**Background**

City utility tunnels carry power cables, water and gas pipes, and are still inspected on foot. The operators' maintenance teams want a wheeled inspection robot with a camera head, which patrols alone, measures the air and shows lamps, valves and water on a screen. Sixty a year are planned. The maker is a sheet-metal and machining workshop that buys in its castings.

**Goals**

- Patrol at 0.8 m/s or more, for 4 hours on a charge.
- Climb damp ramps of 20 degrees, 20 m long, and hold there without power.
- Stop within 1 m from full speed, downhill too.
- Carry a zoom camera and a laser illuminator, each 50 x 100 x 60 mm behind its lens and up to 1 kg. They look all round without an end stop and 50 degrees up and down, from at least 550 mm above the floor. Stored views return within 0.3 degrees.
- Measure methane, hydrogen sulphide, carbon monoxide, oxygen, smoke, temperature, humidity and light.
- The emergency stop ends all motion and the laser; camera, radio and gas alarm stay on.
- One person with a key reaches the electronics; nothing may fall shut on their hands.
- A dead robot can be wheeled away, or hoisted up a shaft on a four-leg sling.

**Constraints**

- At most 600 mm wide and 950 mm high in any position of the head; turns on the spot within 950 mm; 60 mm clear under the body.
- Mass 60 kg.
- IP54, in damp, dusty tunnels outside explosive zones.
- Existing docks touch two contacts 42 mm apart, 208 mm above the floor. The guide line and RFID tags are already in the floor.
- Parts and labour: EUR 15,000 a robot. Tooling: EUR 20,000 in all.
- Large frames are welded by hand to about 1 mm and can't be machined afterwards.

## Design

### What a narrow, sloping tunnel asks

My mass sum comes to 68.5 kg, over the 60 kg asked, so the loads of the whole robot use 68.5 kg (672 N).

- **Ramp:** the pull is 672 x sin 20° = 230 N. With the centre of mass some 292 mm up and 360 mm between axles, the uphill pair keeps only about 129 N of load. If the downhill pair does all the work, each wheel needs 230 x 0.138 / 2 = 16 N m.
- **Turning on the spot:** the tyres scrub sideways. At a sideways friction of 0.8, each wheel needs 0.8 x 168 N x 180/204 x 0.138 m = 16.4 N m.
- **A push on the head:** the robot tips sideways at 672 x 204/710 = 193 N, so 200 N at head height is the worst push.
- **Energy:** 4 hours from 48 V and 20 Ah leave 960 / 4 = 240 W on average.

### Choices that set the layout

| Question | Chosen | Rejected, and why |
|---|---|---|
| Steering | Four fixed wheels, skid steered: 843 mm circle | Steered front axle: at 30° of lock the body sweeps 2.0 m |
| Wheel drive | Motors in the hubs, no gears | Gearmotors inside: two of about 150 mm don't fit end to end in a 272 mm tub |
| Access | Head on a hinged lid | Head on a fixed column: its 256 mm foot would stand over the 480 mm electronics shelf |
| Pan and tilt | Worm drives | Belt stages: they need a brake or a steady current to hold a view |
| Outer shell | Folded sheet | Moulded shell: a mould almost 700 mm long would use up the tooling money |

### Wheels that carry motor, brake and cable

Each 276 mm tyre sits on an aluminium rim with the magnet ring bonded inside. The stator stands on a carrier keyed to a fixed axle. The motor gives 8 N m steadily and 18 N m at peak, so ramps and turns are short duty. At 415 degrees/s the speed is 1.0 m/s.

A spring-applied 20 N m brake is screwed to the tub wall behind each wheel. The downhill pair alone holds 2 x 20 / 0.138 = 290 N against 230 N. With 34 N from the light uphill tyres, at a friction of 0.65 on damp concrete, 94 N is left for slowing. The brakes close in about 0.04 s, while the robot speeds up to 1.13 m/s; it then stops in 1.13² x 68.5 / (2 x 94) = 0.47 m, about 0.5 m in all.

The axles stand 360 mm apart to keep the uphill wheels on the floor. Lifting them takes 672 x cos 20° x 180/292 = 389 N of braking, or 389 x 0.138 / 2 = 26.8 N m at each downhill brake. With 320 mm between axles it would take 346 N, only a tenth more than the brakes would give there, and brake torque can stray further. Each brake is measured before it is fitted and must stay below 26.8 N m.

The axle is C45, 17 mm thick at the bearings, with an 8.5 mm bore for three phase cores and a sensor cable. In a 1 kN jolt the moment at the clamp is 1000 N x 71 mm. On the flats, 14 mm high, that gives 71,000 / 385 mm³ = 185 MPa, where normalised C45 yields at 305 MPa or more.

### Straight wheels from a hand-welded tub

Welding to 1 mm can't set toe and camber. Each axle pair therefore lies in one aluminium beam, whose slot is milled in a single clamping. The beam is screwed to the rails through oversize holes after coating. Upright slots in the tub walls place the axles fore and aft.

Two cross tubes run through both walls and carry the hoisting threads, so the thin shell takes no hoisting load.

### A lid that lifts the head out of the way

Lid, pedestal and head weigh 18.5 kg: 18.5 x 9.81 x 0.305 = 55 N m about the hinge. With optics of 1 kg each it is 19.76 x 9.81 x 0.305 = 59 N m. Two damped 250 N gas springs act at 139 mm and give 2 x 250 x 0.139 = 70 N m; springs of 200 N would give 56 N m, and the nearly shut lid could sink onto a hand. Pulling the open lid down takes about 50 N at its edge. The lid opens to 35 degrees, and the shelf comes out through a 516 x 276 mm hatch.

### One drive for pan and tilt

A NEMA 23 stepper, a 2:1 belt and a 50:1 worm turn each axis. The lead angle, atan(3.93 / (π x 17.5)) = 4.1°, locks by itself. At an efficiency of 0.35 the motor gives 0.55 x 100 x 0.35 = 19 N m at rest. In motion pan, the faster axis, is rated at 5 N m and tilt at 8 N m; both reach 15 N m for seconds. The head's weight asks about 1.1 N m, by estimate. A backlash of 0.05 mm at a radius of 31.25 mm is 0.09 degrees.

Pan turns on two 6007 bearings round a hollow spindle, which holds an 18-way slip ring. Tilt turns on two 6005 bearings, with a housing at each end of its shaft.

### Materials and processes at 60 a year

| Pieces | Material | Process, and what it asks |
|---|---|---|
| Tub, rails, cross tubes | S235 | Laser, folding, sawing, welding; tabs place the walls |
| Fender shell, lid, pedestal | Aluminium 5052, mostly 2 mm | Laser, folding, welding; flat facets |
| Axle beams, worm blocks | Aluminium 6061 | Milling; bearing seats in one pass |
| Rims, covers, carriers, pan hub, shoulders | Aluminium 6061 | Turning |
| Axles, tilt shaft, spindle | C45 | Turning, then milled keyways |
| Worms | 42CrMo4 | Turning, hardening, grinding |
| Head base, two head halves | A356 | Sand casting; draft, and one pattern for both halves |
| Optic housings | Aluminium 6063 | One extrusion, cut to 184 mm |
| Gas chamber | PA12 | Powder printing, no tool |
| Gaskets | Foam, EPDM | Laser cutting |

### Bought parts, safety and cables

Motors, brakes, battery, drivers, computer, optics, worm wheels and bearings are bought. Outside explosive zones, ordinary relays and a small fan will do. The fan draws air over the gas cells behind filtered slots in the pedestal.

The stop button's two contacts feed a safety relay. It drops the drive contactor, brakes, steppers and laser, while the other 24 V branches stay live. A rear socket takes 24 V from outside to free the brakes.

Lid cables cross in a slack loop at the hinges. The head's cables pass the slip ring and the hollow tilt shaft.

### Order of assembly and service

1. Weld and coat the tub; lay in the axle beams loosely.
2. Fit brakes and wheels, clamp the axles, then tighten the beams and last the brakes.
3. Fit battery, loaded shelf and fender shell.
4. Build the head, bolt it to pedestal and lid, and hang the lid open.

For service, the key opens the lid. Each optic slides out to the rear once the rear cap and two screws under the housing are out.

### Check against the brief

- **Missed:** mass, 68.5 kg against 60, and 69.8 kg with optics of 1 kg. The steel tub, four brakes and 11.6 kg of wheels are the price of the ramp and of simple drives. Will the buyer take 69.8 kg, plus the foot named below? If not, tub and frame must become aluminium, the rest be saved elsewhere and the brakes be made weaker in step: at 60 kg, at least an eighth less force lifts the uphill wheels.
- **Missed on a ramp, with optics of 1 kg:** at 20 degrees, nose uphill, the lid beats the 70 N m of its gas springs and can sink onto a hand. With the lid's centre of mass some 260 mm above the hinge, by estimate, it pulls with 19.76 x 9.81 x (0.305 x cos 20° + 0.26 x sin 20°) = 73 N m. Even the lighter optics make it 68 N m, too close to rely on. Springs of 300 N would give 83 N m; the lock and the closing force must be worked out for them before release. Until they and the foot named below are in, the lid may be opened on level floor only.
- **Met:** width 514 mm of 600; height 843 mm of 950 with the head tilted (797 mm level); turning circle 843 mm of 950; 80 mm under the floor sensors, 60 asked; speed 1.0 m/s, 0.8 asked; lens at 623 mm or more, 550 asked; endless pan, tilt ±60 degrees, 50 asked; room for both optics; dock contacts 42 mm apart at 208 mm; access by key on level floor; hoisting, with sling legs of 2 m, which clear the head in any position (if two legs take all, an M8 eyebolt bears about 340 N of the 930 N allowed even at 45°); brake release; stop circuit as asked.
- **Met by calculation, to be tested:** climbing, holding and the 0.5 m stop on damp concrete. Motor heat on a 20 m ramp is also to be tested.
- **Not shown:** turning on the spot asks 16.4 N m a wheel, so near the peak of 18 that it must be tried on dry, grippy concrete: at a sideways friction of 0.88 the motors reach their peak. If the floors grip harder, hub motors and drivers with a higher peak are needed.
- **To be tested:** 4 hours (units and open brakes take about 140 W of the 240 W); IP54; gas, smoke, climate and light readings; line and tag reading; the lid with optics of 1 kg on the 250 N springs (fully open, they give 49 N m against about 19); stored views. The head counts steps from a home switch and has no encoder, so after a stall it must home again.
- **Not costed:** price and tooling. Gearless wheels, folded shells, one drive for two axes and one pattern for both head halves serve them. Suppliers' prices must still be added up against EUR 15,000 a robot and EUR 20,000 of tooling.
- **Missed, a firm stand with the lid open:** a forward push of about 120 N at the lid's edge tips the robot, by estimate. A folding foot ahead of the front wheels must be down before the lock turns; its reach and its link to the lock have to be worked out, and the model below doesn't have it yet. The foot, the stronger gas springs and the buyer's answer on mass hold up the release.
- **Weak spot:** there is no suspension beyond the tyres, so on uneven floors one wheel may lose grip. The highest bump at which it still climbs and stops on a ramp has to be worked out; if the tunnels have higher ones, one axle needs a pivot.

design.py (build123d, millimetres) builds the pieces and their assembly, and ends with product, the parts list, where each made piece names the folder of its shop programs. Its other words: bodies: what moves as one, the first standing still; joins: how the copies of a body hold; joints: a tree, each at 0 in the pose drawn; after: joints that move first; holds_by: the pair that keeps a setting, or hand, or load; stops: copies that meet at the end of a range; loops: pins that close a linkage; couples: gears, screws, belts and cables; rolls: how it runs on the floor; cables: drawn only; order: each copy with the way it comes from, and how far; show: about six seconds of the product at work; along: threaded on before the wire is fixed; yearly: how many are made in a year; spec: the ratings, loads, sizes and flows of such a product; drives: what moves each axis; tools: tool points with their payload. Part 1 of 5:

FILE: design.py
"""Wheeled utility tunnel inspection robot: four hub motors, folded body, pan-tilt head. The front is toward -x."""
import math

from build123d import *


# ---------------------------------------------------------------- sizes: running gear
WHEELBASE, TRACK, TYRE_D, TYRE_W = 360, 408, 276, 72
AXLE_Z = TYRE_D / 2
VALVE_ANGLES = (163, 37, 80, 250)
PRESS, SHRINK, BEAD_GRIP = 0.02, 0.09, 1.6  # interference of pressed seats, of the stator that is shrunk on, and of the tyre's beads on the radius

# A wheel's pieces lie about z, which points outboard from the middle of the tyre.
# Sections are corners (r, z); a third number rounds the corner, or chamfers it if negative.
RIM_R, BEAD_R, WELL_R, DROP_R, RIM_HALF = 85, 76, 72, 67, 32  # bead seat of a 6 inch tyre; a bead in the drop passes the flange
MAGNET_R, COVER_PILOT_R, INNER_COVER_R = 62, 51.5, 72
OUTER_FACE, INNER_FACE = 16, -30  # where the covers seat on the rim
STACK = (-24, 6)  # the motor's laminations
STATOR_R, STATOR_BORE_R, STATOR_TEETH, MAGNETS, AIR_GAP = 55, 33, 27, 30, 1
LATCH, LATCH_R, LATCH_ANGLES = (3, 2.4, 4), 53, (100, 140, 180)  # Hall latches in every third slot, 120 electrical degrees apart, read the magnets themselves
CODE_RING, CODE_SEAT, FINE_POLES = (44, 72, 3.5), 1.5, 36  # split 64 times, a pair of poles gives 1152 counts a turn, 0.75 mm each
WHEEL_BEARING, WHEEL_SEAL = (17, 40, 12), (17, 28, 6)  # 6203 and its lip seal
OUTER_BEARING_Z, INNER_BEARING_Z, BOSS_Z, HUB_Z = 18, -38, 38, -46
WHEEL_SEAT_R = (WHEEL_BEARING[1] - PRESS) / 2  # N7, with retaining compound for when the motor is warm
AXLE_R, SHIM, END_PLAY = WHEEL_BEARING[0] / 2 - 0.01, 0.5, 0.1  # the standing inner rings slide on (g6), and a chosen shim sets the end play
COVER_FACE_R, COVER_FACE_Z, COVER_RING_R, COVER_BOSS_R, RIB_W, RIB_H, RIBS = 48, 28, 45, 23.5, 2.5, 1.5, 6
OUTER_BOLT_R, INNER_BOLT_R, OUTER_SEAT_Z, INNER_COVER_T = 56, 67, 19.5, 5
HUB_R, HUB_FLATS, HUB_FLAT_L = 25, 44, 6  # drives the brake disc
VALVE_R, VALVE_PORT_Z, VALVE_PORT_D, VALVE_SWING, VALVE_H, VALVE_L, RIM_THREAD = 67.5, 5, 3, 130, 19, 22, 9  # the valve's arm swings over the rim's lip as it is screwed in
VALVE_HEX, VALVE_RING = (7, 8), (6, 8, 0, 1)  # across flats and height; its sealing ring
AXLE_END, AXLE_FLATS, AXLE_FLAT_L, AXLE_BORE, AXLE_BORE_END = -105, 14, 36, 8.5, -14
CARRIER_Z, CARRIER_BORE, CARRIER_WINDOW_R, CARRIER_WINDOW_D = (-8, 9), 20, 20, 14
CARRIER_LIP = STACK[0] + 4  # the motor's leads pass over it
LEAD_SLOT = (8, 22, -14.5)  # width, length and middle of the axle's cable slot
SMALL_KEY, KEY = (6, 6, 14, 3.5), (8, 7, 16, 4)  # DIN 6885 A: width, height, length, depth in the shaft
HALL_R, HALL_BOLT_R, HALL_THREAD, TRACK_R, PCB = (14, 38), 28, 8, 29, 1.6
BRAKE_R, BRAKE_BOLT_R, BRAKE_DISC_R, BRAKE_PILOT, BRAKE_FACE = 56, 50, 47, WHEEL_BEARING[0] + 0.03, 30
BRAKE_LEAD, BRAKE_LEAD_D = (0, 28), 11  # the lead's JST XH plug passes the tub's wall
BRAKE_SEAL, BRAKE_RING, BRAKE_GROOVE = (2 * HUB_R, 58, 4), (80, 2), (2.8, 1.5)  # lip seal on the hub; O-ring against the wall, squeezed by a quarter, and its groove
RIM = [(COVER_PILOT_R, 8), (59, 8), (59, STACK[1]), (MAGNET_R, STACK[1]), (MAGNET_R, INNER_FACE, -0.5), (INNER_COVER_R, INNER_FACE),
       (INNER_COVER_R, -RIM_HALF, -0.5), (RIM_R, -RIM_HALF, 1.5), (RIM_R, -28, 1.5), (BEAD_R, -28, 2.5), (BEAD_R, -17), (DROP_R, -11, 4), (DROP_R, -3, 4), (WELL_R, 2),
       (WELL_R, 9, 2.5), (BEAD_R, 14), (BEAD_R, 28, 2.5), (RIM_R, 28, 1.5), (RIM_R, RIM_HALF, 1.5), (78, RIM_HALF), (73, 27), (72.5, OUTER_FACE), (COVER_PILOT_R, OUTER_FACE, -0.5)]
OUTER_COVER = [(WHEEL_SEAT_R, OUTER_BEARING_Z, -0.5), (CODE_RING[1] / 2 + 0.05, OUTER_BEARING_Z), (CODE_RING[1] / 2 + 0.05, OUTER_BEARING_Z - CODE_SEAT, -0.3),
               (48, OUTER_BEARING_Z - CODE_SEAT), (48, 13.5), (COVER_PILOT_R - 0.05, 13.5, -0.5), (COVER_PILOT_R - 0.05, OUTER_FACE), (62, OUTER_FACE, -0.5),
               (62, 20), (COVER_FACE_R, COVER_FACE_Z), (COVER_FACE_R - 1.5, COVER_FACE_Z + RIB_H), (COVER_BOSS_R, COVER_FACE_Z + RIB_H), (COVER_BOSS_R, 34, 2),
               (18, BOSS_Z, 2), (14, BOSS_Z, -0.5), (14, 32), (13, 32), (13, 30), (WHEEL_SEAT_R, 30)]
INNER_COVER = [(14, HUB_Z, -0.5), (HUB_R, HUB_Z, -1), (HUB_R, INNER_FACE - INNER_COVER_T), (INNER_COVER_R - 0.02, INNER_FACE - INNER_COVER_T, -0.5),
               (INNER_COVER_R - 0.02, INNER_FACE, -0.5), (26, INNER_FACE), (26, -26, -0.5), (WHEEL_SEAT_R, -26, -0.5), (WHEEL_SEAT_R, INNER_BEARING_Z), (13, INNER_BEARING_Z), (13, -40), (14, -40)]
CARRIER = [(29, CARRIER_LIP, -0.5), (STATOR_BORE_R + SHRINK / 2, CARRIER_LIP, -0.5), (STATOR_BORE_R + SHRINK / 2, STACK[1]), (36, STACK[1]), (36, CARRIER_Z[1], -0.5), (CARRIER_BORE / 2, CARRIER_Z[1], -0.5),
           (CARRIER_BORE / 2, CARRIER_Z[0], -0.8), (29, CARRIER_Z[0])]
SHIM_Z = OUTER_BEARING_Z - END_PLAY - SHIM
AXLE = [(AXLE_BORE / 2, AXLE_END, -0.5), (AXLE_R, AXLE_END, -1), (AXLE_R, -26), (12, -26, -0.3), (12, CARRIER_Z[0], -0.3), ((CARRIER_BORE + 2 * PRESS) / 2, CARRIER_Z[0]),
        ((CARRIER_BORE + 2 * PRESS) / 2, SHIM_Z, -0.5), (AXLE_R, SHIM_Z), (AXLE_R, BOSS_Z + 1, -1), (0, BOSS_Z + 1), (0, AXLE_BORE_END + 0.3 * AXLE_BORE), (AXLE_BORE / 2, AXLE_BORE_END)]

# ---------------------------------------------------------------- sizes: body
SHEET, BEND = 2, 2  # thickness and inside radius
EDGE_BREAK = 0.3  # on the body's cut edges that a hand meets
WRAP_T, TAB_L, TAB_X = 1.5, 20, (-230, 230)  # the tub's floor and ends; their tabs place both walls for welding
TUB_X, TUB_Y, TUB_Z, TUB_TOP = 316, 138, 92, 328
TUB = [(-TUB_X, TUB_TOP), (-TUB_X, 166), (-287, TUB_Z), (296, TUB_Z), (TUB_X, 140), (TUB_X, TUB_TOP)]
FENDER_X, FENDER_Y, DECK_X, DECK_Z, NOSE_Z, SKIRT_Z = 334, 257, 302, 345, 320, 260
FENDER = [(FENDER_X, SKIRT_Z), (FENDER_X, NOSE_Z), (DECK_X, DECK_Z), (-DECK_X, DECK_Z), (-FENDER_X, NOSE_Z), (-FENDER_X, 280), (-320, 266)]
ARCH_TOP, ARCH_R, ARCH_DIP = 307, 203, 283
HATCH = (-275, 241, TUB_Y)  # the deck's opening: from x, to x, half width
TUB_SEAL = (2, 30)  # from where to where down the fender shell's slopes
FLANGE_X, FLANGE_Y = 298, 162  # the tub's top flanges
DECK_SCREWS = [(x, y) for y in (-150, 150) for x in (-270, -90, 90, 270)]
# Two cross tubes run through both walls. Their ends take four DIN 580 M8 eyebolts in place of the deck's plugs; a sling with legs of 1.2 m clears the lid and the head, which faces forward.
CROSS_X, LIFT_Y, BOSS, BOSS_WAY = (-286, 274), 222, (18, 13), 11  # tapped bosses stand on the tubes, under oversize holes in the deck
LIFT_POINTS, DECK_PLUG = [(x, y) for y in (-LIFT_Y, LIFT_Y) for x in CROSS_X], (15, 0.8, 10)  # a plug's head, its height, and the thread's length
LID_X, LID_Y, LID_Z, LID_FOOT = 301, 192, 404, 347.7
LID_LAND, GASKET_T, GASKET_W = 12, 4, 6  # the lid's edge and sill make a flat land, which squeezes soft EPDM sponge (ASTM D1056 2A1, 25 kPa) by a third
BUFFER, BUFFER_X, GUARD = (12, 5), 270, (220, 8, 1.5)  # the shut lid's ribs stand on buffers; length, legs and wall of the hatch's edge guard
LID = [(LID_X, LID_FOOT), (LID_X, 391), (262, LID_Z), (-265, LID_Z), (-LID_X, 381), (-LID_X, LID_FOOT)]
LID_RIB_T, LID_RIB_Z, LID_RIB_RAMPS, LID_OPENING = 5, 360, ((-271, -241), (220, 250)), 150
HINGE_Y, HINGE_L, HINGE_LEAF, HINGE_T, KNUCKLE_R, HINGE_PITCH, HINGE_ROW = 136, 104, 29, 2.5, 4.5, 74, 18
LID_OPEN = 35  # the weight of lid and head stays near the front axle
STRUT_FOOT, STRUT_HEAD, STRUT_EYE, STRUT_PAD = (-280, 200), (0, 375), 24, (50, 44, 5)  # a gas spring on each side
STRUT_ROD, STRUT_TUBE, STRUT_GLAND, STRUT_FORCE = 8, 18, 120, 250
STRUT_WALL = TUB_Y - SHEET - STRUT_PAD[2]  # the faces of pad and rib that carry a gas spring
LOCK_X, LOCK_CAM, CAM_T = 282, 22, 4
CAM, CAM_BEVEL = (48, 19), (5, 2)  # two wings, so that the lock is pulled along its axis and not bent
KEEPER_T, KEEPER_Y, KEEPER_TONGUE, KEEPER_WEB = 4, (12, 30), (-30, 10), (358, 368)  # a tongue over each wing, across and along the slope; where the web tapers
KEEPER_SCREWS, KEEPER_EDGE = [(CROSS_X[1], y) for y in (-38, 38)], 11  # into bosses on the rear cross tube
STOP_BUTTON, ANTENNAS, ANTENNA_H = (-202, 0), [(222, -90), (222, 90)], 162
SONAR_Z, SONAR_Y, SONAR_D = 299, (-156, 0, 156), 20  # the same three sonars watch the rear for docking
GROMMET_D, SIDE_GROMMET_X, LEAD_D = 16, 245, 3  # a sonar's JST PH plug passes the hole, and a split grommet then closes it round the lead
PEDESTAL_FOOT, PEDESTAL_TOP, PEDESTAL_Z, PEDESTAL_BEVEL, PEDESTAL_RETURN = 128, 109, 529, 12, 9  # half widths
PEDESTAL_LIFT, TOP_PLATE, FOOT_PLATE = 0.45, 6, 8
PEDESTAL_SCREWS = [(x, y) for y in (-112, 112) for x in (-85, 0, 85)]
DOME_Z, DOME_D, CHAMBER_Z = 479, 52, 466
CHAMBER, CHAMBER_WALL, CHAMBER_FAN, FAN = (120, 70, 36), 2.5, (-38, 0), 30
CHAMBER_SCREWS = [(u, v) for u in (-55, 55) for v in (-30, 30)]
VENTS, VENT_SLOT, VENT_PITCH, VENT_FILTER = [CHAMBER_FAN, (30, 0)], (26, 3), 6, (34, 36, 0.5)
SENSOR_BOARD, SENSOR_BOARD_AT, SENSOR_BOARD_Z, CHAMBER_LEAD_Z = (66, 60), (14, 0), -27, -10
SENSOR_PLUGS = {"bus": (0, -24), "fan": (-27, 0), "dome": (-15, -24), "speaker": (15, -24)}
CHAMBER_GROMMET_D, CHAMBER_LEAD_D, CHAMBER_LEADS = 12, 3.5, {"dome": -17, "bus": 0, "speaker": 17}  # likewise for three JST PH plugs
CELL_AT, CELL_WINDOW = (12.5, 17.5), (15.8, 15.8, 5.5)  # the hydrogen sulphide cell sits in a window
SENSOR_BOARD_HOLES = [(u, v) for u in (-29, 29) for v in (-26, 26)]
CHARGE_Z, CHARGE_BLOCK, CONTACT, CONTACT_Y, CONTACT_SINK = 208, (110, 68, 9), (30, 50, 3), 21, 2
CONTACT_SLEEVE, CONTACT_WAY = (4.2, 8), 8.2  # contact, sleeve, washer and nut clamp metal on metal; the acetal is only held between them
CONTACT_WASHER, CONTACT_NUT, CONTACT_SPRING, CABLE_LUG = (12, 0, 1), (7, 3.2), (9, 0, 1), (8.5, 0.8, 5.6, 17)  # a lug's ring, thickness, barrel and reach
CHARGE_SCREWS = [(u, v) for u in (-47, 47) for v in (-24, 24)]
BUTTON_Y, RELEASE_AT = (-95, 95), (95, -36)  # on the rear wall: power and reset, and a socket for 24 V that frees the brakes of a dead robot
REAR_HOLES = [(y, 0) for y in BUTTON_Y] + [RELEASE_AT]

# Frame, battery and electronics
TUBE, TUBE_WALL, CROSS_WALL, TUBE_R, RAIL_L, RAIL_Y = 25, 2, 1.5, 3, 460, 120.5
RAIL_TOP, CROSS_Z, CROSS_L = TUB_Z + WRAP_T + TUBE, DECK_Z - SHEET - BOSS[1] - TUBE / 2, 2 * LIFT_Y + 26
PAD, CAP = (55, AXLE_FLAT_L, 25), (55, 32, 12)  # an axle beam ends in two pads
PAD_SLOT = (WHEEL_BEARING[0] + 0.03, AXLE_Z - AXLE_FLATS / 2 - RAIL_TOP)  # its width, and the height of its floor
CAP_SCREWS = [(x, y) for x in (-20, 20) for y in (-8, 8)]
PAD_Y = TRACK / 2 + AXLE_END + AXLE_FLAT_L / 2
BEAM_W, BEAM_FLOOR, BEAM_RELIEF, BEAM_CORNER, EAR = 29, 4, 180, 8.5, (84, 24, 8)  # the channel between the pads, and the ears that are screwed to the rails
BEAM_SCREWS, BEAM_HOLE = [(x, y) for y in (-RAIL_Y, RAIL_Y) for x in (-35, 35)], 8  # oversize: the axles place the beam
AXLE_WAY, AXLE_FLOAT = 17.4, 1.5  # upright slots in the walls place the axles fore and aft, and leave their height to the rails
BATTERY, TRAY_T, TRAY_LIP, FOAM_T, STRAP_X, STRAP_W = (230, 190, 110), 1.5, 25, 3, 55, 25
STRAP_SCREWS = [(x, y) for y in (-RAIL_Y, RAIL_Y) for x in (-STRAP_X, STRAP_X)]
TRAY_Z = RAIL_TOP - TUBE / 2
BATTERY_Z = TRAY_Z + TRAY_T + FOAM_T - 1
LUG, LUG_T, LUG_Z, MOUNT_H = 30, 5, 238, 15
MOUNTS = [(x, y) for y in (-118, 118) for x in (-105, 225)]
LUG_HOLE = (0, TUB_Y - SHEET - MOUNTS[-1][1])
SHELF, SHELF_Z, STANDOFF_H = (480, 260, 3), LUG_Z + MOUNT_H, 10
SHELF_TOP = SHELF_Z + SHELF[2]
WAY_Y, SHELF_WAY = 94, (52, 106, 10)  # notches for the cables, and for a key to the axle caps
SHELF_NOSE = (-134, 100)  # where the narrow front begins, and its half width: the shelf lifts straight out between the gas springs
SHELF_WAYS = [(x, y) for y in (-SHELF[1] / 2, SHELF[1] / 2) for x in (-WHEELBASE / 2, WHEELBASE / 2)]
TIE_HOLES = [(side * x, y) for side in (-1, 1) for x in (214, 222) for y in (-90, 90)]  # for cable ties
# Units on the shelf: size, places, pitch of their M4 feet, and their sockets (x, y) on top
UNITS = {"Motor driver": ((80, 150, 34), [(-190, 0), (190, 0)], (60, 130), [(0, -55), (0, -18), (0, 18), (0, 55)]),
         "Computer": ((130, 100, 46), [(-62, -54)], (110, 80), [(-45, 38), (0, 38), (45, 38)]),
         "Converter": ((110, 60, 30), [(72, -80)], (90, 0), [(-42, 18), (0, 18), (42, 18)]),
         "Router": ((100, 66, 26), [(72, -5)], (80, 0), [(-38, -18), (0, -18), (-38, 18), (0, 18), (38, 18)]),
         "Contactor": ((56, 42, 48), [(36, 70)], (40, 0), [(-16, 8), (16, 8), (0, -12)]),
         "Fuse holder": ((42, 70, 22), [(92, 72)], (0, 50), [(8, -9), (8, 27), (8, -27), (8, 9), (-10, 9), (-10, 27)]),
         "Precharge relay": ((50, 26, 22), [(36, 112)], (36, 0), [(-16, 0), (0, 0), (16, 0)]),
         "Safety relay": ((22, 82, 70), [(136, 0)], (0, 64), [(0, -30), (0, -10), (0, 10), (0, 30)])}
SOCKET = (14, 10, 9)
CONTROL_BOARD, CONTROL_AT = (136, 104), (-63, 54)
CONTROL_HOLES = [(x, y) for x in (-63, 0, 63) for y in (-47, 47)]
CONTROL_PLUGS = {"supply": (48, 43), "safety": (28, 43), "release": (-10, 43), "contactor": (30, 22), "precharge": (46, 22),
                 "brake 1": (-53, 43), "brake 2": (-42, 43), "brake 3": (-31, 43), "brake 4": (-20, 43),
                 "can front": (-48, -43), "computer": (-31, -43), "guide": (-14, -43), "tag": (14, -43), "can rear": (31, -43), "head": (48, -43), "sensors": (-11, -28), "battery": (-31, -14),
                 **{f"sonar {3 * row + k + 1}": (x, y) for row, x in enumerate((-57, -47)) for k, y in enumerate((-26, -8, 10))}}
# Sensors under the floor: size, place, pitch of their M4 screws
FLOOR_UNITS = {"Guide sensor": ((30, 160, 12), -235, 130), "Tag reader": ((60, 90, 12), 235, 70)}

# ---------------------------------------------------------------- sizes: head
BASE_FLANGE, BASE_FLANGE_R, BASE_FLANGE_T, FLANGE_DRAFT, BASE_BOLT = 206, 18, 8, 0.04, 86
BASE_FOOT, BASE_FOOT_R, BASE_TOP_D, BASE_H, BASE_WALL, BASE_DECK, CAST_FILLET = 186, 59, 176, 77, 5, 7, 3
BASE_BOLTS = [(x, y) for y in (-BASE_BOLT, BASE_BOLT) for x in (-BASE_BOLT, BASE_BOLT)]
PORT_PAD, PORT_BLEND, PORT_Y, PORT_Z, PORT_D, PORT_PITCH = (84, 59, 15), (2, 3.5), -95, 30, 20, 1.5  # M20 x 1.5 cable port
GRILLE_SLOTS, GRILLE_PITCH, GRILLE_W, GRILLE_Z = 8, 7, 4, (15, 65)
DRAIN, DRAIN_X = (6, 3), (-30, 30)  # notches in the sole let out what comes in through the grille
WELL_FLOOR, WELL_BORE, WELL_MOUTH, WELL_OUTSIDE, SEAL_SEAT = (10, 19), 82, 100, (48, 56), (58, 66)
WELL_RING, COLLAR_T, WELL_GASKET_T = (71, 95), 6, 6  # collar and foam under the well, squeezed by a third
PAN_BEARING, PAN_SEAL, TILT_BEARING, TILT_SEAL, WORM_BEARING = (35, 62, 14), (75, 90, 8), (25, 47, 12), (25, 42, 7), (8, 22, 7)
TILT_SEAT, TILT_LIP, WORM_SEAT = TILT_BEARING[1] - PRESS, 38, WORM_BEARING[1] + 0.02  # the worm's outer rings slide in (H7)
SPINDLE_PILOT, SPINDLE_BOLT_R, SLIP_BOLT_R, SLIP_THREAD, SHAFT_D, SHAFT_BORE = 46, 30, 17.5, 7, 25, 12
SHAFT_R, PAN_JOURNAL_R = SHAFT_D / 2 - 0.01, PAN_BEARING[0] / 2 - 0.01  # inner rings and hubs slide on (g6)
SPINDLE_Z = PEDESTAL_Z + WELL_FLOOR[1]  # spindle and pan hub are drawn from here
PAN_BEARING_Z, HUB_FACE, HUB_T, HUB_D, HUB_PILOT_R, PAN_KEY_Z, SPINDLE_THREAD, SPINDLE_PITCH = (9, 45), 63, 4, 170, 72, 70, (83, 91), 1.5
SPINDLE = [(11.25, -7, -0.5), (SPINDLE_PILOT / 2 - 0.02, -7, -0.5), (SPINDLE_PILOT / 2 - 0.02, 0), (36, 0, -0.5), (36, 7, -0.5), (20.5, 7), (20.5, PAN_BEARING_Z[0]),
           (PAN_JOURNAL_R, PAN_BEARING_Z[0]), (PAN_JOURNAL_R, 58.5, -0.5), (SHAFT_R, 58.5), (SHAFT_R, 80), (11.4, 80), (11.4, SPINDLE_THREAD[0]), (SHAFT_D / 2, SPINDLE_THREAD[0]),
           (SHAFT_D / 2, SPINDLE_THREAD[1], -1.2), (SHAFT_BORE / 2, SPINDLE_THREAD[1], -1), (SHAFT_BORE / 2, 30), (11.25, 30)]
PAN_SEAT_R, PAN_SPACER_R, PAN_SPACER_L = (PAN_BEARING[1] - PRESS) / 2, (17.6, 20.5), PAN_BEARING_Z[1] - PAN_BEARING_Z[0] - PAN_BEARING[2]
PAN_SPACER = [(PAN_SPACER_R[0], 0, -0.3), (PAN_SPACER_R[1], 0, -0.3), (PAN_SPACER_R[1], PAN_SPACER_L, -0.3), (PAN_SPACER_R[0], PAN_SPACER_L, -0.3)]
PAN_HUB = [(PAN_SEAT_R, 8, -0.5), (37.5, 8, -1), (37.5, 48), (48, 48, -0.5), (48, HUB_FACE - HUB_T), (HUB_D / 2, HUB_FACE - HUB_T, -0.5), (HUB_D / 2, HUB_FACE, -0.8), (HUB_PILOT_R - 0.05, HUB_FACE),
           (HUB_PILOT_R - 0.05, HUB_FACE + 2.5, -0.5), (68, HUB_FACE + 2.5), (68, HUB_FACE), (PAN_SEAT_R, HUB_FACE, -0.5), (PAN_SEAT_R, PAN_BEARING_Z[1]), (28, PAN_BEARING_Z[1]),
           (28, PAN_BEARING_Z[0] + PAN_BEARING[2]), (PAN_SEAT_R, PAN_BEARING_Z[0] + PAN_BEARING[2])]
TILT_Z, TILT_RANGE = 710, 60
NECK_FOOT = SPINDLE_Z + HUB_FACE - TILT_Z  # the head's halves are drawn from the tilt axis
BARREL_R, BARREL_END_R, BARREL_X, NECK_R, CHEEK_R, HEAD_WALL, END_WALL = 87, 57, 88, 75, 85, 4.5, 6
CHEEK = [(0, -56), (90, -32), (90, 32), (0, 56)]  # the neck's side pads, in plan
CHEEK_CORE, CHEEK_FOOT = [(50, -37), (74, -30, 5), (78, -15, 30), (78, 15, 30), (74, 30, 5), (50, 37)], 16  # they are cored to an even wall above the foot that takes the neck screws
NECK_SCREWS = [(77.5, -14), (77.5, 14)]
SEAM_SCREWS, SEAM_POCKET, SEAM_BOSS, SEAM_LUG, SEAM_DOWEL = [(58.5, 58.5), (70.5, -66)], 9.5, 17.5, 10, (0, 80)  # (y, z)
SEAT_X, SEAT_BOSS_R, PAD_X, PAD_R, PAD_D, PAD_THREAD = 66, 34, 60, 42, 12, 10  # bearing boss and drive pads
LIMIT_ANGLE = TILT_RANGE + 6  # a switch sees the pin some 5 degrees early, so it trips between range and stop
BLOCK_ANGLES, SWITCH_ANGLES = (24, 156), (270, 270 - LIMIT_ANGLE, 270 + LIMIT_ANGLE)  # about a worm wheel, its worm at 90
FLAG_R, PIN_D, WHEEL_PIN_L, SWITCH_GAP = 25.5, 4, 18, 1.5  # the switches see a pin in the wheel
DOG_R, STOP_R, STOP_D, STOP_L, STOP_ANGLE = 25, 28.5, 6, 24, 73.5  # opposite it a dog meets the stop pins, 3 degrees past the range
PIN_HOLE, STOP_HOLE, STOP_DEPTH, DOWEL_DEPTH, PILOT_DEPTH, NECK_THREAD = PIN_D - PRESS, STOP_D - PRESS, 12, 9, 3, 10
HEAD_BOARD_R = (18, 63)
HEAD_PLUGS = {"slip ring": (-1, -51), "camera": (9, 54), "laser": (-9, 54), "pan motor": (37, -36), "tilt motor": (-41, 25), "pan home": (-38, -34),
              "tilt home": (52, 4), "limit up": (36, 38), "limit down": (52, -12), "video in": (-53, -8), "video out": (-53, 8)}

# The worm drive, the same for pan and tilt: z is the wheel's axis, the worm lies along x
MODULE, TEETH, WORM_PITCH_D, BACKLASH, FACE_W, WHEEL_HUB = 1.25, 50, 17.5, 0.05, 12, (21, -18)
LEAD, CENTRES = math.pi * MODULE, (MODULE * TEETH + WORM_PITCH_D) / 2
WHEEL_PITCH_R, THROAT_R, FLANK = MODULE * TEETH / 2, WORM_PITCH_D / 2 - MODULE, math.tan(math.radians(20))
WHEEL_TIP_R, WORM_TIP_R, WORM_ROOT_R = WHEEL_PITCH_R + 1.2 * MODULE, WORM_PITCH_D / 2 + MODULE, WORM_PITCH_D / 2 - 1.25 * MODULE
WORM_L, WORM_SPAN, WORM_END, WORM_FLAT = 22, 22, 48, (3.5, 35)
WORM_WHEEL = [(SHAFT_D / 2, WHEEL_HUB[1], -0.5), (WHEEL_HUB[0], WHEEL_HUB[1], -0.5), (WHEEL_HUB[0], -FACE_W / 2), (WHEEL_TIP_R, -FACE_W / 2), (WHEEL_TIP_R, FACE_W / 2), (SHAFT_D / 2, FACE_W / 2, -0.8)]
WORM = [(0, -29), (4, -29, -0.5), (4, -WORM_SPAN), (6, -WORM_SPAN), (6, -WORM_L / 2), (WORM_TIP_R, -WORM_L / 2, -1), (WORM_TIP_R, WORM_L / 2, -1), (6, WORM_L / 2), (6, WORM_SPAN),
        (4, WORM_SPAN), (4, WORM_END, -0.5), (0, WORM_END)]
BLOCK_X, BLOCK_Y, BLOCK_HALF, BLOCK_FLOOR, BLOCK_BACK, BLOCK_NOTCH, WING_T, BLOCK_LIP_D = (-31, 29), (25, 55), 14, -11, 51, 31, 12, 17
WING, WING_BOLT_D = [(22, 25), (37, 8.5, 2), (46, 8.5, 4), (46, 24.5, 4)], 5  # oversize holes, to set the backlash
PLATE_T, PLATE_THREAD, MOTOR_SIDE, MOTOR_L, MOTOR_PITCH, MOTOR_PILOT = 5, 8, 56.4, 41, 47.14, 38.1  # NEMA 23
BELT_SPAN, BELT_ANGLES = 44.6, (102.5, 88.5)  # from worm to motor, for pan and for tilt
MOTORS_AT = [(CENTRES + BELT_SPAN * math.cos(math.radians(a)), BELT_SPAN * math.sin(math.radians(a))) for a in BELT_ANGLES]
PLATE_SCREWS = [(CENTRES + y, z) for y in (-11, 11) for z in (-9, 9)]
MOTOR_SCREWS = [(y * MOTOR_PITCH / 2, z * MOTOR_PITCH / 2) for y in (-1, 1) for z in (-1, 1)]
PULLEY_X, BELT_PITCH, PULLEY_TEETH, BELT_W, PULLEY_SCREW_Z, MOTOR_FLAT = 34.6, 3, (12, 24), 6, 10.6, 2.8  # 3GT; the teeth lie next to the plate

# Tilt shaft, shoulders and housings
HOUSING_X, HOUSING_W, HOUSING_H, HOUSING_R, HOUSING_HALF, HOUSING_WALL, HOUSING_BACK = 157, 98, 117, 22, 100, 3.5, 7
END_T, END_GAP, END_GASKET_T, WINDOW_D, GLASS, EYE_Z, EYE_D = 7, 1, 1.2, 41, (47, 3), 41, 7
END_EDGE, END_SINK, END_THREAD, GLASS_SEAT = 1, 4.2, 12, (GLASS[0] + 0.4, GLASS[1] + 2)
TUBE_HALF = HOUSING_HALF - END_T - END_GAP
END_SCREWS = [(x, z) for x in (-40, 40) for z in (-37.5, 37.5)]
FIN, FIN_PITCH, SIDE_FINS, TOP_FINS = (4, 1.6), 6, 6, 4  # height and thickness; so many fins on each side of the sunshield's spacers
SHOULDER_X, SHOULDER_T, SHOULDER_BOLT_R, SHOULDER_POCKET, SET_SCREW_Z = BARREL_X + 1, 19, 33, (24, 47, 10), 5.5
SHOULDER = [(SHAFT_D / 2, 0, -0.5), (56, 0, -0.5), (53.5, 11, 20), (47, SHOULDER_T, 2), (SHAFT_D / 2, SHOULDER_T, -0.5)]
TILT_WHEEL_X, SHAFT_END, SHAFT_KEYS, SHAFT_SLOT = PAD_X - BLOCK_HALF, 112, (-99, 52, 99), (10, 40, 0)
SHAFT_WAIST_R = 11.5  # both motors pass close by
SHAFT_SEAT, HOUSING_WAY, HOUSING_DOWEL = SHAFT_END - SHOULDER_X - SHOULDER_T, 16, 16  # the shaft ends on the floor of a bore in the housing
TILT_SHAFT = [(SHAFT_BORE / 2, -SHAFT_END, -1), (SHAFT_R, -SHAFT_END, -1), (SHAFT_R, -SEAT_X), (14, -SEAT_X), (14, -60), (SHAFT_WAIST_R, -55), (SHAFT_WAIST_R, 33), (14, 38),
              (14, TILT_WHEEL_X - FACE_W / 2), (SHAFT_R, TILT_WHEEL_X - FACE_W / 2), (SHAFT_R, SHAFT_END, -1), (SHAFT_BORE / 2, SHAFT_END, -1)]
SHIELD_T, SHIELD_HALF, SPACER, SHIELD_SCREW_Y, SHIELD_CORNER, ROOF_CORNER = 2.5, 112, 10, 37, 16, 24
BAND, BAND_STEP = (-17, 13), (1, 12)  # the sunk band along a sunshield's side; depth of its steps, and their length, which the brake's die sets
SHIELD_RIB, SHIELD_THREAD = (12, 8), 8.5  # the threads stay blind
SHIELD_X, SHIELD_Z = HOUSING_W / 2 + SPACER + SHIELD_T, HOUSING_H / 2 + SPACER + SHIELD_T
SHIELD = [(SHIELD_X + BAND_STEP[0], -48), (SHIELD_X + BAND_STEP[0], BAND[0] - BAND_STEP[1]), (SHIELD_X, BAND[0]), (SHIELD_X, BAND[1]), (SHIELD_X + BAND_STEP[0], BAND[1] + BAND_STEP[1]),
          (SHIELD_X + BAND_STEP[0], SHIELD_Z, 28), (-40, SHIELD_Z, 24), (-51, 55)]
OPTIC, OPTIC_Y, OPTIC_SOCKET, OPTIC_SOCKET_Z = (50, 100, 60), -20, (14, 4, 10), 12
SLED_Z, SLED_TOP, SLED_Y = HOUSING_WALL - HOUSING_H / 2, -12, (-65, 55)
SLED_SCREWS, OPTIC_SCREWS = [(0, -45), (0, 45)], [(OPTIC_Y + y, -20) for y in (-35, 35)]  # (x, y) in the floor, (y, z) in the sides

PITCH = {3: 0.5, 4: 0.7, 5: 0.8, 6: 1, 8: 1.25}
TAP_DRILL = {3: 2.5, 4: 3.3, 5: 4.2, 6: 5, 8: 6.8}
CLEAR = {3: 3.4, 4: 4.5, 5: 5.5, 6: 6.6, 8: 9}
COUNTERBORE, COUNTERSINK = 7.5, 2.24  # for an M4 cap head; an ISO 10642 head in diameters
RIVET_NUT = {5: (7, 11), 6: (9, 14)}  # with a flush head: across, length
M4_WASHER, M6_WASHER = (9, 0, 0.8), (12, 0, 1.6)  # across, from, to
CLINCH = {4: (5.4, 7.9, 2), 5: (6.4, 8.7, 2)}  # shank, body, height
UP, DOWN = (Align.CENTER, Align.CENTER, Align.MIN), (Align.CENTER, Align.CENTER, Align.MAX)
FLIP = Rot(180, 0, 0)


# ---------------------------------------------------------------- sketches and features
def polar(r, angle):
    return r * math.cos(math.radians(angle)), r * math.sin(math.radians(angle))


def ring(r, count, first=0):
    return [polar(r, first + 360 * k / count) for k in range(count)]


def facing(origin, normal, x_dir=None):
    """A plane to work on, its normal out of the material."""
    return Plane(origin=origin, z_dir=normal, x_dir=x_dir or ((0, 1, 0) if abs(normal[0]) > 0.99 else (1, 0, 0)))


def level(z):
    return Plane.XY.offset(z)


def under(z):
    return facing((0, 0, z), (0, 0, -1))


def eased(corners):
    """Start, crown and end of each corner (u, v); a third number rounds the corner, or chamfers it if negative."""
    points, path = [Vector(c[0], c[1]) for c in corners], []
    for k, corner in enumerate(corners):
        here, size = points[k], corner[2] if len(corner) > 2 else 0
        back, on = (points[k - 1] - here).normalized(), (points[(k + 1) % len(points)] - here).normalized()
        half = math.radians(back.get_angle(on)) / 2
        cut = size / math.tan(half) if size > 0 else -size
        path.append((here + back * cut, here + (back + on).normalized() * (size / math.sin(half) - size) if size > 0 else None, here + on * cut))
    return path


def outline(corners, plane=Plane.XY):
    path = eased(corners)
    with BuildSketch(plane) as sketch:
        with BuildLine():
            for k, (start, crown, end) in enumerate(path):
                if (path[k - 1][2] - start).length > 1e-6:
                    Line(path[k - 1][2], start)
                if crown is not None:
                    ThreePointArc(start, crown, end)
                elif (end - start).length > 1e-6:
                    Line(start, end)
        make_face()
    return sketch.sketch


def section(corners):
    """The half section (r, z) of a piece that is round about z."""
    return outline(corners, Plane.XZ)


def folded(corners, t=SHEET, r=BEND, plane=Plane.XZ):
    """The edge of a folded sheet: one face runs through the corners, the metal lies to their left. A third number is a bend's own inside radius."""
    points = [Vector(c[0], c[1]) for c in corners]
    lefts = [Vector(0, 0, 1).cross(b - a).normalized() for a, b in zip(points, points[1:])]
    near, far = [], []
    for k, p in enumerate(points):
        a, b = lefts[max(k - 1, 0)], lefts[min(k, len(lefts) - 1)]
        q, inside = p + (a + b) * (t / (1 + a.dot(b))), corners[k][2] if len(corners[k]) > 2 else r
        radii = (0, 0) if k in (0, len(points) - 1) else (inside + t, inside) if a.cross(b).Z > 0 else (inside, inside + t)
        near.append((p.X, p.Y, radii[0]))
        far.append((q.X, q.Y, radii[1]))
    return outline(near + far[::-1], plane)


def slab(plane, w, h, r=0, at=(0, 0)):
    with BuildSketch(plane) as sketch:
        with Locations(at):
            RectangleRounded(w, h, r) if r else Rectangle(w, h)
    return sketch.sketch


def slots(plane, spots, length, width, angle=0):
    with BuildSketch(plane) as sketch:
        with Locations(*spots):
            SlotOverall(length, width, rotation=angle)
    return sketch.sketch


def posts(plane, spots, d, height, mode=Mode.ADD):
    with Locations(*[plane.location * Pos(*spot) for spot in spots]):
        Cylinder(d / 2, height, align=UP, mode=mode)


def holes(plane, spots, d, depth):
    posts(plane.offset(-depth), spots, d, depth, Mode.SUBTRACT)


def pilot_depth(m, depth):
    return depth + 3 * PITCH[m]


def tapped(plane, spots, m, depth):
    """Blind threads, drilled three pitches deeper."""
    holes(plane, spots, m, depth)
    holes(plane, spots, TAP_DRILL[m], pilot_depth(m, depth))


def countersunk(plane, spots, m, depth):
    """Holes for ISO 10642 heads."""
    with Locations(*[plane.location * Pos(*spot) for spot in spots]):
        CounterSinkHole(CLEAR[m] / 2, COUNTERSINK * m / 2, depth, 90)


def keyway(bore, key):
    """How far a hub's keyway reaches from the axis (DIN 6885)."""
    return bore / 2 + key[1] - key[3] + 0.3


def keyseats(d, key, middles, side=(1, 0, 0)):
    """The floors of a shaft's keyways."""
    return slots(facing(Vector(side) * (d / 2 - key[3]), side, (0, 0, 1)), [(z, 0) for z in middles], key[2], key[0])


def cable_slot(slot, side):
    """From the axis of a hollow shaft out to one side."""
    return slots(facing((0, 0, 0), side, (0, 0, 1)), [(slot[2], 0)], slot[1], slot[0])


def revolved(corners):
    with BuildPart() as piece:
        revolve(section(corners), Axis.Z)
    return piece.part


def sleeve(bore, outside, start, end):
    return revolved([(bore / 2, start), (outside / 2, start), (outside / 2, end), (bore / 2, end)])


def slope_plane(a, b):
    """The outer face of a fold from corner a down to corner b (x, z): origin at a, x down the slope."""
    along = Vector(b[0] - a[0], 0, b[1] - a[1]).normalized()
    return Plane(origin=(a[0], 0, a[1]), x_dir=along, z_dir=Vector(-along.Z, 0, along.X) * math.copysign(1, along.X))


NOSE = slope_plane(FENDER[3], FENDER[4])
TAIL = slope_plane(LID[2], LID[1])
LOCK = TAIL.shift_origin(TAIL.origin + TAIL.x_dir * ((LOCK_X - LID[2][0]) / TAIL.x_dir.X))
HINGE_X = -LID_X - KNUCKLE_R
HINGE_Z = DECK_Z + (KNUCKLE_R - (HINGE_X + DECK_X) * NOSE.z_dir.X) / NOSE.z_dir.Z
HINGE_HOLES = [side * HINGE_Y + k * HINGE_PITCH / 2 for side in (-1, 1) for k in (-1, 1)]
LID_FRONT, TUB_REAR = facing((-LID_X, 0, HINGE_Z), (-1, 0, 0), (0, -1, 0)), facing((TUB_X, 0, CHARGE_Z), (1, 0, 0))
FENDER_ENDS = [facing((end * FENDER_X, 0, SONAR_Z), (end, 0, 0)) for end in (-1, 1)]
TUB_ENDS = [facing((end * TUB_X, 0, SONAR_Z), (end, 0, 0)) for end in (-1, 1)]
PEDESTAL_H = PEDESTAL_Z - LID_Z - PEDESTAL_LIFT
LEAN = math.atan((PEDESTAL_FOOT - PEDESTAL_TOP) / PEDESTAL_H)


def pedestal_half(z):
    return PEDESTAL_TOP + (PEDESTAL_Z - z) * math.tan(LEAN)


def pedestal_face(side, z):
    """The pedestal's front (-1) or back (1) at height z; y runs up the face."""
    return facing((side * pedestal_half(z), 0, z), (side * math.cos(LEAN), 0, math.sin(LEAN)), (0, side, 0))


DOME, CHAMBER_FACE = pedestal_face(-1, DOME_Z), pedestal_face(1, CHAMBER_Z).offset(-SHEET - END_GAP)
BRAKE_BOLTS = [polar(BRAKE_BOLT_R, a) for a in (0, 60, 120, 180)]
OUTER_BOLTS, INNER_BOLTS, HALL_BOLTS = ring(OUTER_BOLT_R, RIBS, 30), ring(INNER_BOLT_R, RIBS, 30), ring(HALL_BOLT_R, 3, 0)
CARRIER_WINDOWS = ring(CARRIER_WINDOW_R, 3, 60)
HALL_PLUGS = {"latches": CARRIER_WINDOWS[0], "motor driver": CARRIER_WINDOWS[1]}
SPINDLE_BOLTS, SLIP_BOLTS, SHOULDER_BOLTS = ring(SPINDLE_BOLT_R, 4, 45), ring(SLIP_BOLT_R, 3), ring(SHOULDER_BOLT_R, 4, 45)
BLOCK_BOLTS, SWITCH_BOLTS = [polar(PAD_R, a) for a in BLOCK_ANGLES], [polar(PAD_R, a) for a in SWITCH_ANGLES]
ACCESS, ACCESS_D = polar(math.hypot(*NECK_SCREWS[0]), 135), 12.5  # each neck screw can be panned over this hole and reached from under the lid
STOP_PINS = [polar(STOP_R, 90 + side * STOP_ANGLE) for side in (-1, 1)]
VALVE_PORT, SHOULDER_SIDE = facing((WELL_R, 0, VALVE_PORT_Z), (1, 0, 0)), facing((SHOULDER[1][0], 0, SET_SCREW_Z), (1, 0, 0))
DRIVE_PADS = facing((PAD_X, 0, 0), (-1, 0, 0), (0, 0, -1))  # inside a head half, as the tilt drive lies on it
SPEAKER, SPEAKER_X, SPEAKER_SCREWS, SPEAKER_BUSH = (18, 46, 44), -68, (-15, 15), 9


def unit_feet(name):
    _, places, (px, py), _ = UNITS[name]
    feet = sorted({(i * px / 2, j * py / 2) for i in (-1, 1) for j in (-1, 1)})
    return feet, [(x + u, y + v) for x, y in places for u, v in feet]


SHELF_SCREWS = [spot for name in UNITS for spot in unit_feet(name)[1]]
STANDOFFS = [(CONTROL_AT[0] + x, CONTROL_AT[1] + y) for x, y in CONTROL_HOLES]
BEAM_THREADS = [(x, side * PAD_Y + y) for side in (-1, 1) for x, y in CAP_SCREWS]
RAIL_NUTS = {5: [(-STRAP_X, 0), (STRAP_X, 0)], 6: [(end * WHEELBASE / 2 + x, 0) for end in (-1, 1) for x, _ in BEAM_SCREWS[:2]]}
FLOOR_SCREWS = [(x, side * pitch / 2) for _, x, pitch in FLOOR_UNITS.values() for side in (-1, 1)]


# ---------------------------------------------------------------- wheels
def make_rim():
    with BuildPart() as rim:
        revolve(section(RIM), Axis.Z)
        holes(level(OUTER_FACE), OUTER_BOLTS, 4, OUTER_FACE - RIM[0][1])
        tapped(under(INNER_FACE), INNER_BOLTS, 4, RIM_THREAD)
        tapped(level(OUTER_FACE), [(VALVE_R, 0)], 6, RIM_THREAD)
        holes(VALVE_PORT, [(0, 0)], VALVE_PORT_D, WELL_R - VALVE_R)  # air from the valve to the tyre
    return rim.part


def cover_fields():
    """The six sunk fields between the outer cover's ribs and its ring."""
    with BuildSketch(level(COVER_FACE_Z)) as fields:
        Circle(COVER_RING_R)
        Circle(COVER_BOSS_R, mode=Mode.SUBTRACT)
        with PolarLocations(COVER_FACE_R, RIBS, 30):
            Rectangle(2 * COVER_FACE_R, RIB_W, mode=Mode.SUBTRACT)
        fillet([v for v in fields.vertices() if abs(v.Y) > 0.01], 3.2)  # the ribs meet boss and ring in round corners
    return fields.sketch


def make_outer_cover():
    with BuildPart() as cover:
        revolve(section(OUTER_COVER), Axis.Z)
        extrude(cover_fields(), RIB_H, (0, 0, 1), mode=Mode.SUBTRACT)
        holes(level(COVER_FACE_Z), OUTER_BOLTS, CLEAR[4], COVER_FACE_Z - OUTER_FACE)
        holes(level(COVER_FACE_Z), OUTER_BOLTS, COUNTERBORE, COVER_FACE_Z - OUTER_SEAT_Z)
    return cover.part


def make_inner_cover():
    with BuildPart() as cover:
        revolve(section(INNER_COVER), Axis.Z)
        holes(level(INNER_FACE), INNER_BOLTS, CLEAR[4], INNER_COVER_T)
        with Locations(*[(side * (HUB_FLATS / 2 + 5), 0, HUB_Z) for side in (-1, 1)]):
            Box(10, 2 * HUB_R, HUB_FLAT_L, align=UP, mode=Mode.SUBTRACT)
    return cover.part


def make_axle():
    with BuildPart() as axle:
        revolve(section(AXLE), Axis.Z)
        with Locations(*[(0, side * (AXLE_FLATS / 2 + 2), AXLE_END) for side in (-1, 1)]):
            Box(20, 4, AXLE_FLAT_L, align=UP, mode=Mode.SUBTRACT)
        extrude(keyseats(CARRIER_BORE, SMALL_KEY, [sum(CARRIER_Z) / 2], (0, 1, 0)), SMALL_KEY[1], mode=Mode.SUBTRACT)
        extrude(cable_slot(LEAD_SLOT, (0, -1, 0)), CARRIER_BORE, mode=Mode.SUBTRACT)
    return axle.part


def make_stator_carrier():
    with BuildPart() as carrier:
        revolve(section(CARRIER), Axis.Z)
        extrude(slab(level(CARRIER_Z[0]), 2 * keyway(CARRIER_BORE, SMALL_KEY) - 10, SMALL_KEY[0], at=(5, 0)), CARRIER_Z[1] - CARRIER_Z[0], mode=Mode.SUBTRACT)
        holes(level(CARRIER_Z[1]), CARRIER_WINDOWS, CARRIER_WINDOW_D, CARRIER_Z[1] - CARRIER_Z[0])
        tapped(level(CARRIER_Z[1]), HALL_BOLTS, 3, HALL_THREAD)
    return carrier.part


def make_hall_board():
    with BuildPart() as board:
        posts(Plane.XY, [(0, 0)], 2 * HALL_R[1], PCB)
        holes(level(PCB), [(0, 0)], 2 * HALL_R[0], PCB)
        holes(level(PCB), HALL_BOLTS, 3.2, PCB)
    return board.part


def make_stator():
    with BuildPart() as stator:
        with BuildSketch(level(STACK[0])):
            Circle(STATOR_R)
            Circle(STATOR_BORE_R, mode=Mode.SUBTRACT)
            with PolarLocations(STATOR_R - 1.5, STATOR_TEETH, 180 / STATOR_TEETH):
                Rectangle(6, 2.5, mode=Mode.SUBTRACT)
        extrude(amount=STACK[1] - STACK[0])
    return stator.part


def make_hall_latch():
    with BuildPart() as latch:
        Box(*LATCH, align=UP)
    return latch.part


def make_winding():
    """The coil heads on one side of the stack."""
    with BuildPart() as winding:
        revolve(section([(38.5, 0), (50, 0), (50, 1.5), (38.5, 1.5)]), Axis.Z)
        with BuildSketch(level(1.5)):
            with PolarLocations(44.5, STATOR_TEETH):
                Rectangle(9.5, 8)
        extrude(amount=3.5)
    return winding.part


def make_magnet_ring():
    with BuildPart() as magnets:
        with BuildSketch(level(STACK[0])):
            Circle(MAGNET_R - 0.02)
            Circle(STATOR_R + AIR_GAP, mode=Mode.SUBTRACT)
            with PolarLocations(STATOR_R + AIR_GAP + 1, MAGNETS):
                Rectangle(4, 1, mode=Mode.SUBTRACT)
        extrude(amount=STACK[1] - STACK[0])
    return magnets.part

def make_tyre():
    crown, half, wall = TYRE_D / 2, TYRE_W / 2, 5
    side = [(BEAD_R - BEAD_GRIP, 20), (BEAD_R - BEAD_GRIP, 28), (RIM_R + 1, 28), (98, half, 14), (crown - 4, half, 24)]
    inside = [(crown - 9, half - wall, 18), (100, half - wall, 10), (RIM_R + 1, 21)]
    other = lambda corners: [(c[0], -c[1], *c[2:]) for c in corners[::-1]]
    with BuildPart() as tyre:
        revolve(section(side + [(crown + 0.25, 0, 40)] + other(side) + other(inside) + inside), Axis.Z)
        for z, depth in ((-19, 5), (-7, 3), (7, 3), (19, 5)):  # tread grooves
            revolve(section([(crown - depth, z - 1.5), (crown + 1, z - 1.5), (crown + 1, z + 1.5), (crown - depth, z + 1.5)]), Axis.Z, mode=Mode.SUBTRACT)
    return tyre.part


def make_valve():
    """Its bent stem points along x."""
    with BuildPart() as valve:
        posts(level(-7), [(0, 0)], 6, 7)
        extrude(hexagon(VALVE_HEX[0]), VALVE_HEX[1], (0, 0, 1))
        with BuildLine(Plane.XZ) as stem:
            FilletPolyline((0, VALVE_HEX[1]), (0, VALVE_H), (VALVE_L, VALVE_H), radius=7)
        with BuildSketch(level(VALVE_HEX[1])):
            Circle(2.8)
        sweep(path=stem.line)
    return valve.part


def make_valve_cap():
    return revolved([(2.8, 0), (4, 0), (4, 11, 1.5), (0, 11), (0, 5), (2.8, 5)])


def make_brake():
    """Enclosed spring-applied brake: magnet, room for the disc, and the outer plate with its seal's seat; z = 0 on the tub's wall. Its bore centres and squares it on the axle."""
    seat, floor, (width, depth) = BRAKE_SEAL[1] / 2, BRAKE_FACE - BRAKE_SEAL[2], BRAKE_GROOVE
    with BuildPart() as brake:
        revolve(section([(BRAKE_PILOT / 2, 0), (BRAKE_R, 0, -1), (BRAKE_R, 28.5, -1), (seat + 5.5, 28.5), (seat + 4, BRAKE_FACE), (seat, BRAKE_FACE, -0.3), (seat, floor), (26.5, floor), (26.5, 25.2),
                         (BRAKE_DISC_R + 1, 25.2), (BRAKE_DISC_R + 1, 20.8), (26.5, 20.8), (26.5, 18), (BRAKE_PILOT / 2, 18, -1)]), Axis.Z)
        add(sleeve(sum(BRAKE_RING) - width, sum(BRAKE_RING) + width, 0, depth), mode=Mode.SUBTRACT)
        posts(Plane.XY, BRAKE_BOLTS, 4, 10, Mode.SUBTRACT)
    return brake.part


def make_brake_disc():
    with BuildPart() as disc:
        with BuildSketch(level(21)):
            Circle(BRAKE_DISC_R)
            with BuildSketch(mode=Mode.SUBTRACT):
                Circle(HUB_R + 0.05)
                Rectangle(HUB_FLATS + 0.1, 2 * HUB_R + 1, mode=Mode.INTERSECT)
        extrude(amount=4)
    return disc.part


# ---------------------------------------------------------------- tub and frame
def make_tub_wrap():
    with BuildPart() as wrap:
        extrude(folded(TUB, WRAP_T), TUB_Y - SHEET, both=True)
        with Locations(*[(x, 0, TUB_Z) for x in TAB_X]):
            Box(TAB_L, 2 * TUB_Y, WRAP_T, align=UP)
        for end in TUB_ENDS:
            holes(end, [(0, 0)], GROMMET_D, WRAP_T)
        holes(TUB_REAR, CHARGE_SCREWS, CLINCH[4][0], WRAP_T)
        holes(TUB_REAR, REAR_HOLES, 19.2, WRAP_T)
        extrude(slab(TUB_REAR, 2 * CONTACT_Y + 26, 26, 8), -WRAP_T, mode=Mode.SUBTRACT)
        holes(level(TUB_Z + WRAP_T), FLOOR_SCREWS, CLEAR[4], WRAP_T)
        holes(level(TUB_Z + WRAP_T), [(x, 0) for _, x, _ in FLOOR_UNITS.values()], 12.5, WRAP_T)
    return wrap.part


def tub_side(side):
    """The left (-1) or right (1) wall, with its top flange."""
    wall, top = Plane.XZ.offset(-side * (TUB_Y - SHEET / 2) + SHEET / 2), DECK_Z - SHEET
    bend = top - SHEET - BEND
    axles = [(x, AXLE_Z) for x in (-WHEELBASE / 2, WHEELBASE / 2)]
    with BuildPart() as plate:
        extrude(outline([TUB[0], *[(*c, WRAP_T + BEND) for c in TUB[1:-1]], TUB[-1], (FLANGE_X + 5, bend - 1), (FLANGE_X, bend - 1), (-FLANGE_X, bend - 1), (-FLANGE_X - 5, bend - 1)], wall), SHEET, (0, 1, 0))
        flange = [(side * FLANGE_Y, top), (side * (TUB_Y - SHEET), top), (side * (TUB_Y - SHEET), bend - 1)]
        extrude(folded(flange[::side], plane=Plane.YZ), FLANGE_X, both=True)
        holes(level(top), [s for s in DECK_SCREWS if s[1] * side > 0], CLINCH[5][0], SHEET)
        for spots, width in ((axles, AXLE_WAY), ([(x + u, z + v) for x, z in axles for u, v in BRAKE_BOLTS], CLEAR[4] + 0.5)):  # the axle places the brake
            extrude(slots(wall, spots, width + 2 * AXLE_FLOAT, width, 90), -SHEET, mode=Mode.SUBTRACT)
        outside = plate.faces().filter_by(Plane.XZ).sort_by(SortBy.AREA)[-2:].sort_by(Axis.Y)[side > 0]
        chamfer(outside.outer_wire().edges().filter_by_position(Axis.Z, TUB_Z - 1, TUB_TOP), EDGE_BREAK)
        for x in TAB_X:
            extrude(slab(wall, TAB_L + 0.2, 2 * WRAP_T, at=(x, TUB_Z)), -SHEET, mode=Mode.SUBTRACT)
        for x in CROSS_X:
            extrude(slab(wall, TUBE + 0.3, TUBE + 0.3, TUBE_R, (x, CROSS_Z)), -SHEET, mode=Mode.SUBTRACT)
        holes(wall, [(x + BRAKE_LEAD[0], z + BRAKE_LEAD[1]) for x, z in axles], BRAKE_LEAD_D, SHEET)
        holes(wall, [(end * SIDE_GROMMET_X, SONAR_Z) for end in (-1, 1)], GROMMET_D, SHEET)
        holes(wall, [STRUT_FOOT], CLEAR[6], SHEET)
    return plate.part


def make_left_tub_side():
    return tub_side(-1)


def make_right_tub_side():
    return tub_side(1)


def square_tube(length, wall):
    with BuildPart() as tube:
        extrude(slab(Plane.YZ, TUBE, TUBE, TUBE_R), length / 2, both=True)
        extrude(slab(Plane.YZ, TUBE - 2 * wall, TUBE - 2 * wall, TUBE_R - wall), length / 2, both=True, mode=Mode.SUBTRACT)
    return tube.part


def make_frame_rail():
    with BuildPart() as rail:
        add(square_tube(RAIL_L, TUBE_WALL))
        for m, spots in RAIL_NUTS.items():
            holes(level(TUBE / 2), spots, RIVET_NUT[m][0], TUBE_WALL)
    return rail.part


def make_cross_tube():
    return square_tube(CROSS_L, CROSS_WALL)


def make_tapped_boss():
    return sleeve(8, BOSS[0], 0, BOSS[1])


def beam_plan(ears):
    """Two pads and the channel between them."""
    pad, waist, inner, end = PAD[0] / 2, BEAM_W / 2, PAD_Y - PAD[1] / 2, PAD_Y + PAD[1] / 2
    ear = [(pad, RAIL_Y - EAR[1] / 2, BEAM_CORNER), (EAR[0] / 2, RAIL_Y - EAR[1] / 2, 3), (EAR[0] / 2, end, 3)]
    quarter = [(waist, inner, BEAM_CORNER), (pad, inner), *(ear if ears else [(pad, end)])]
    half = [(x, -y, *r) for x, y, *r in quarter[::-1]] + quarter
    return outline(half + [(-x, -y, *r) for x, y, *r in half])


def make_axle_beam():
    """One slot, milled in one clamping, seats the left and the right axle: toe and camber owe nothing to the welding."""
    with BuildPart() as beam:
        extrude(beam_plan(True), EAR[2], (0, 0, 1))
        extrude(beam_plan(False), PAD[2], (0, 0, 1))
        extrude(slab(level(PAD_SLOT[1]), PAD_SLOT[0], 2 * PAD_Y + PAD[1]), PAD[2], mode=Mode.SUBTRACT)
        extrude(slab(level(BEAM_FLOOR), PAD_SLOT[0], BEAM_RELIEF, 5.5), PAD[2], mode=Mode.SUBTRACT)
        holes(level(PAD[2]), BEAM_THREADS, 8, PAD[2])
        holes(level(EAR[2]), BEAM_SCREWS, BEAM_HOLE, EAR[2])
    return beam.part


def make_axle_cap():
    """The axle's flat stands proud of the pad, so the screws squeeze it onto the slot's floor."""
    with BuildPart() as cap:
        extrude(slab(Plane.XY, *CAP[:2], 3), CAP[2])
        holes(level(CAP[2]), CAP_SCREWS, CLEAR[8], CAP[2])
    return cap.part


def make_shelf_lug():
    """Equal angle along x, its corner on the axis."""
    with BuildPart() as lug:
        extrude(outline([(0, 0), (LUG, 0), (LUG, LUG_T), (LUG_T, LUG_T), (LUG_T, LUG), (0, LUG)], Plane.YZ), LUG / 2, both=True)
        holes(level(LUG_T), [LUG_HOLE], 5, LUG_T)
    return lug.part


def make_strut_pad():
    """Spreads a gas spring's push into the tub's wall."""
    with BuildPart() as pad:
        extrude(slab(Plane.XY, *STRUT_PAD[:2], 8), STRUT_PAD[2])
        holes(level(STRUT_PAD[2]), [(0, 0)], CLEAR[6], STRUT_PAD[2])
    return pad.part


def make_battery_tray():
    end = BATTERY[0] / 2 + 0.5 + TRAY_T
    with BuildPart() as tray:
        extrude(folded([(-end, TRAY_LIP), (-end, 0), (end, 0), (end, TRAY_LIP)], TRAY_T, TRAY_T), RAIL_Y - TUBE / 2, both=True)
        extrude(slab(Plane.XY, 120, 130, 15), TRAY_T, mode=Mode.SUBTRACT)
    return tray.part


def make_battery_pad():
    with BuildPart() as pad:
        extrude(slab(Plane.XY, BATTERY[0] - 6, BATTERY[1] - 6, 8), FOAM_T)
        extrude(slab(Plane.XY, 122, 132, 15), FOAM_T, mode=Mode.SUBTRACT)
    return pad.part


def make_battery_strap():
    leg, top, foot = BATTERY[1] / 2 + 0.5, BATTERY_Z + BATTERY[2] - RAIL_TOP, RAIL_Y + 10
    with BuildPart() as strap:
        extrude(folded([(-foot, 0), (-leg, 0), (-leg, top), (leg, top), (leg, 0), (foot, 0)], TRAY_T, TRAY_T, Plane.YZ), STRAP_W / 2, both=True)
        holes(level(TRAY_T), [(0, -RAIL_Y), (0, RAIL_Y)], CLEAR[5] + 0.5, TRAY_T)
    return strap.part
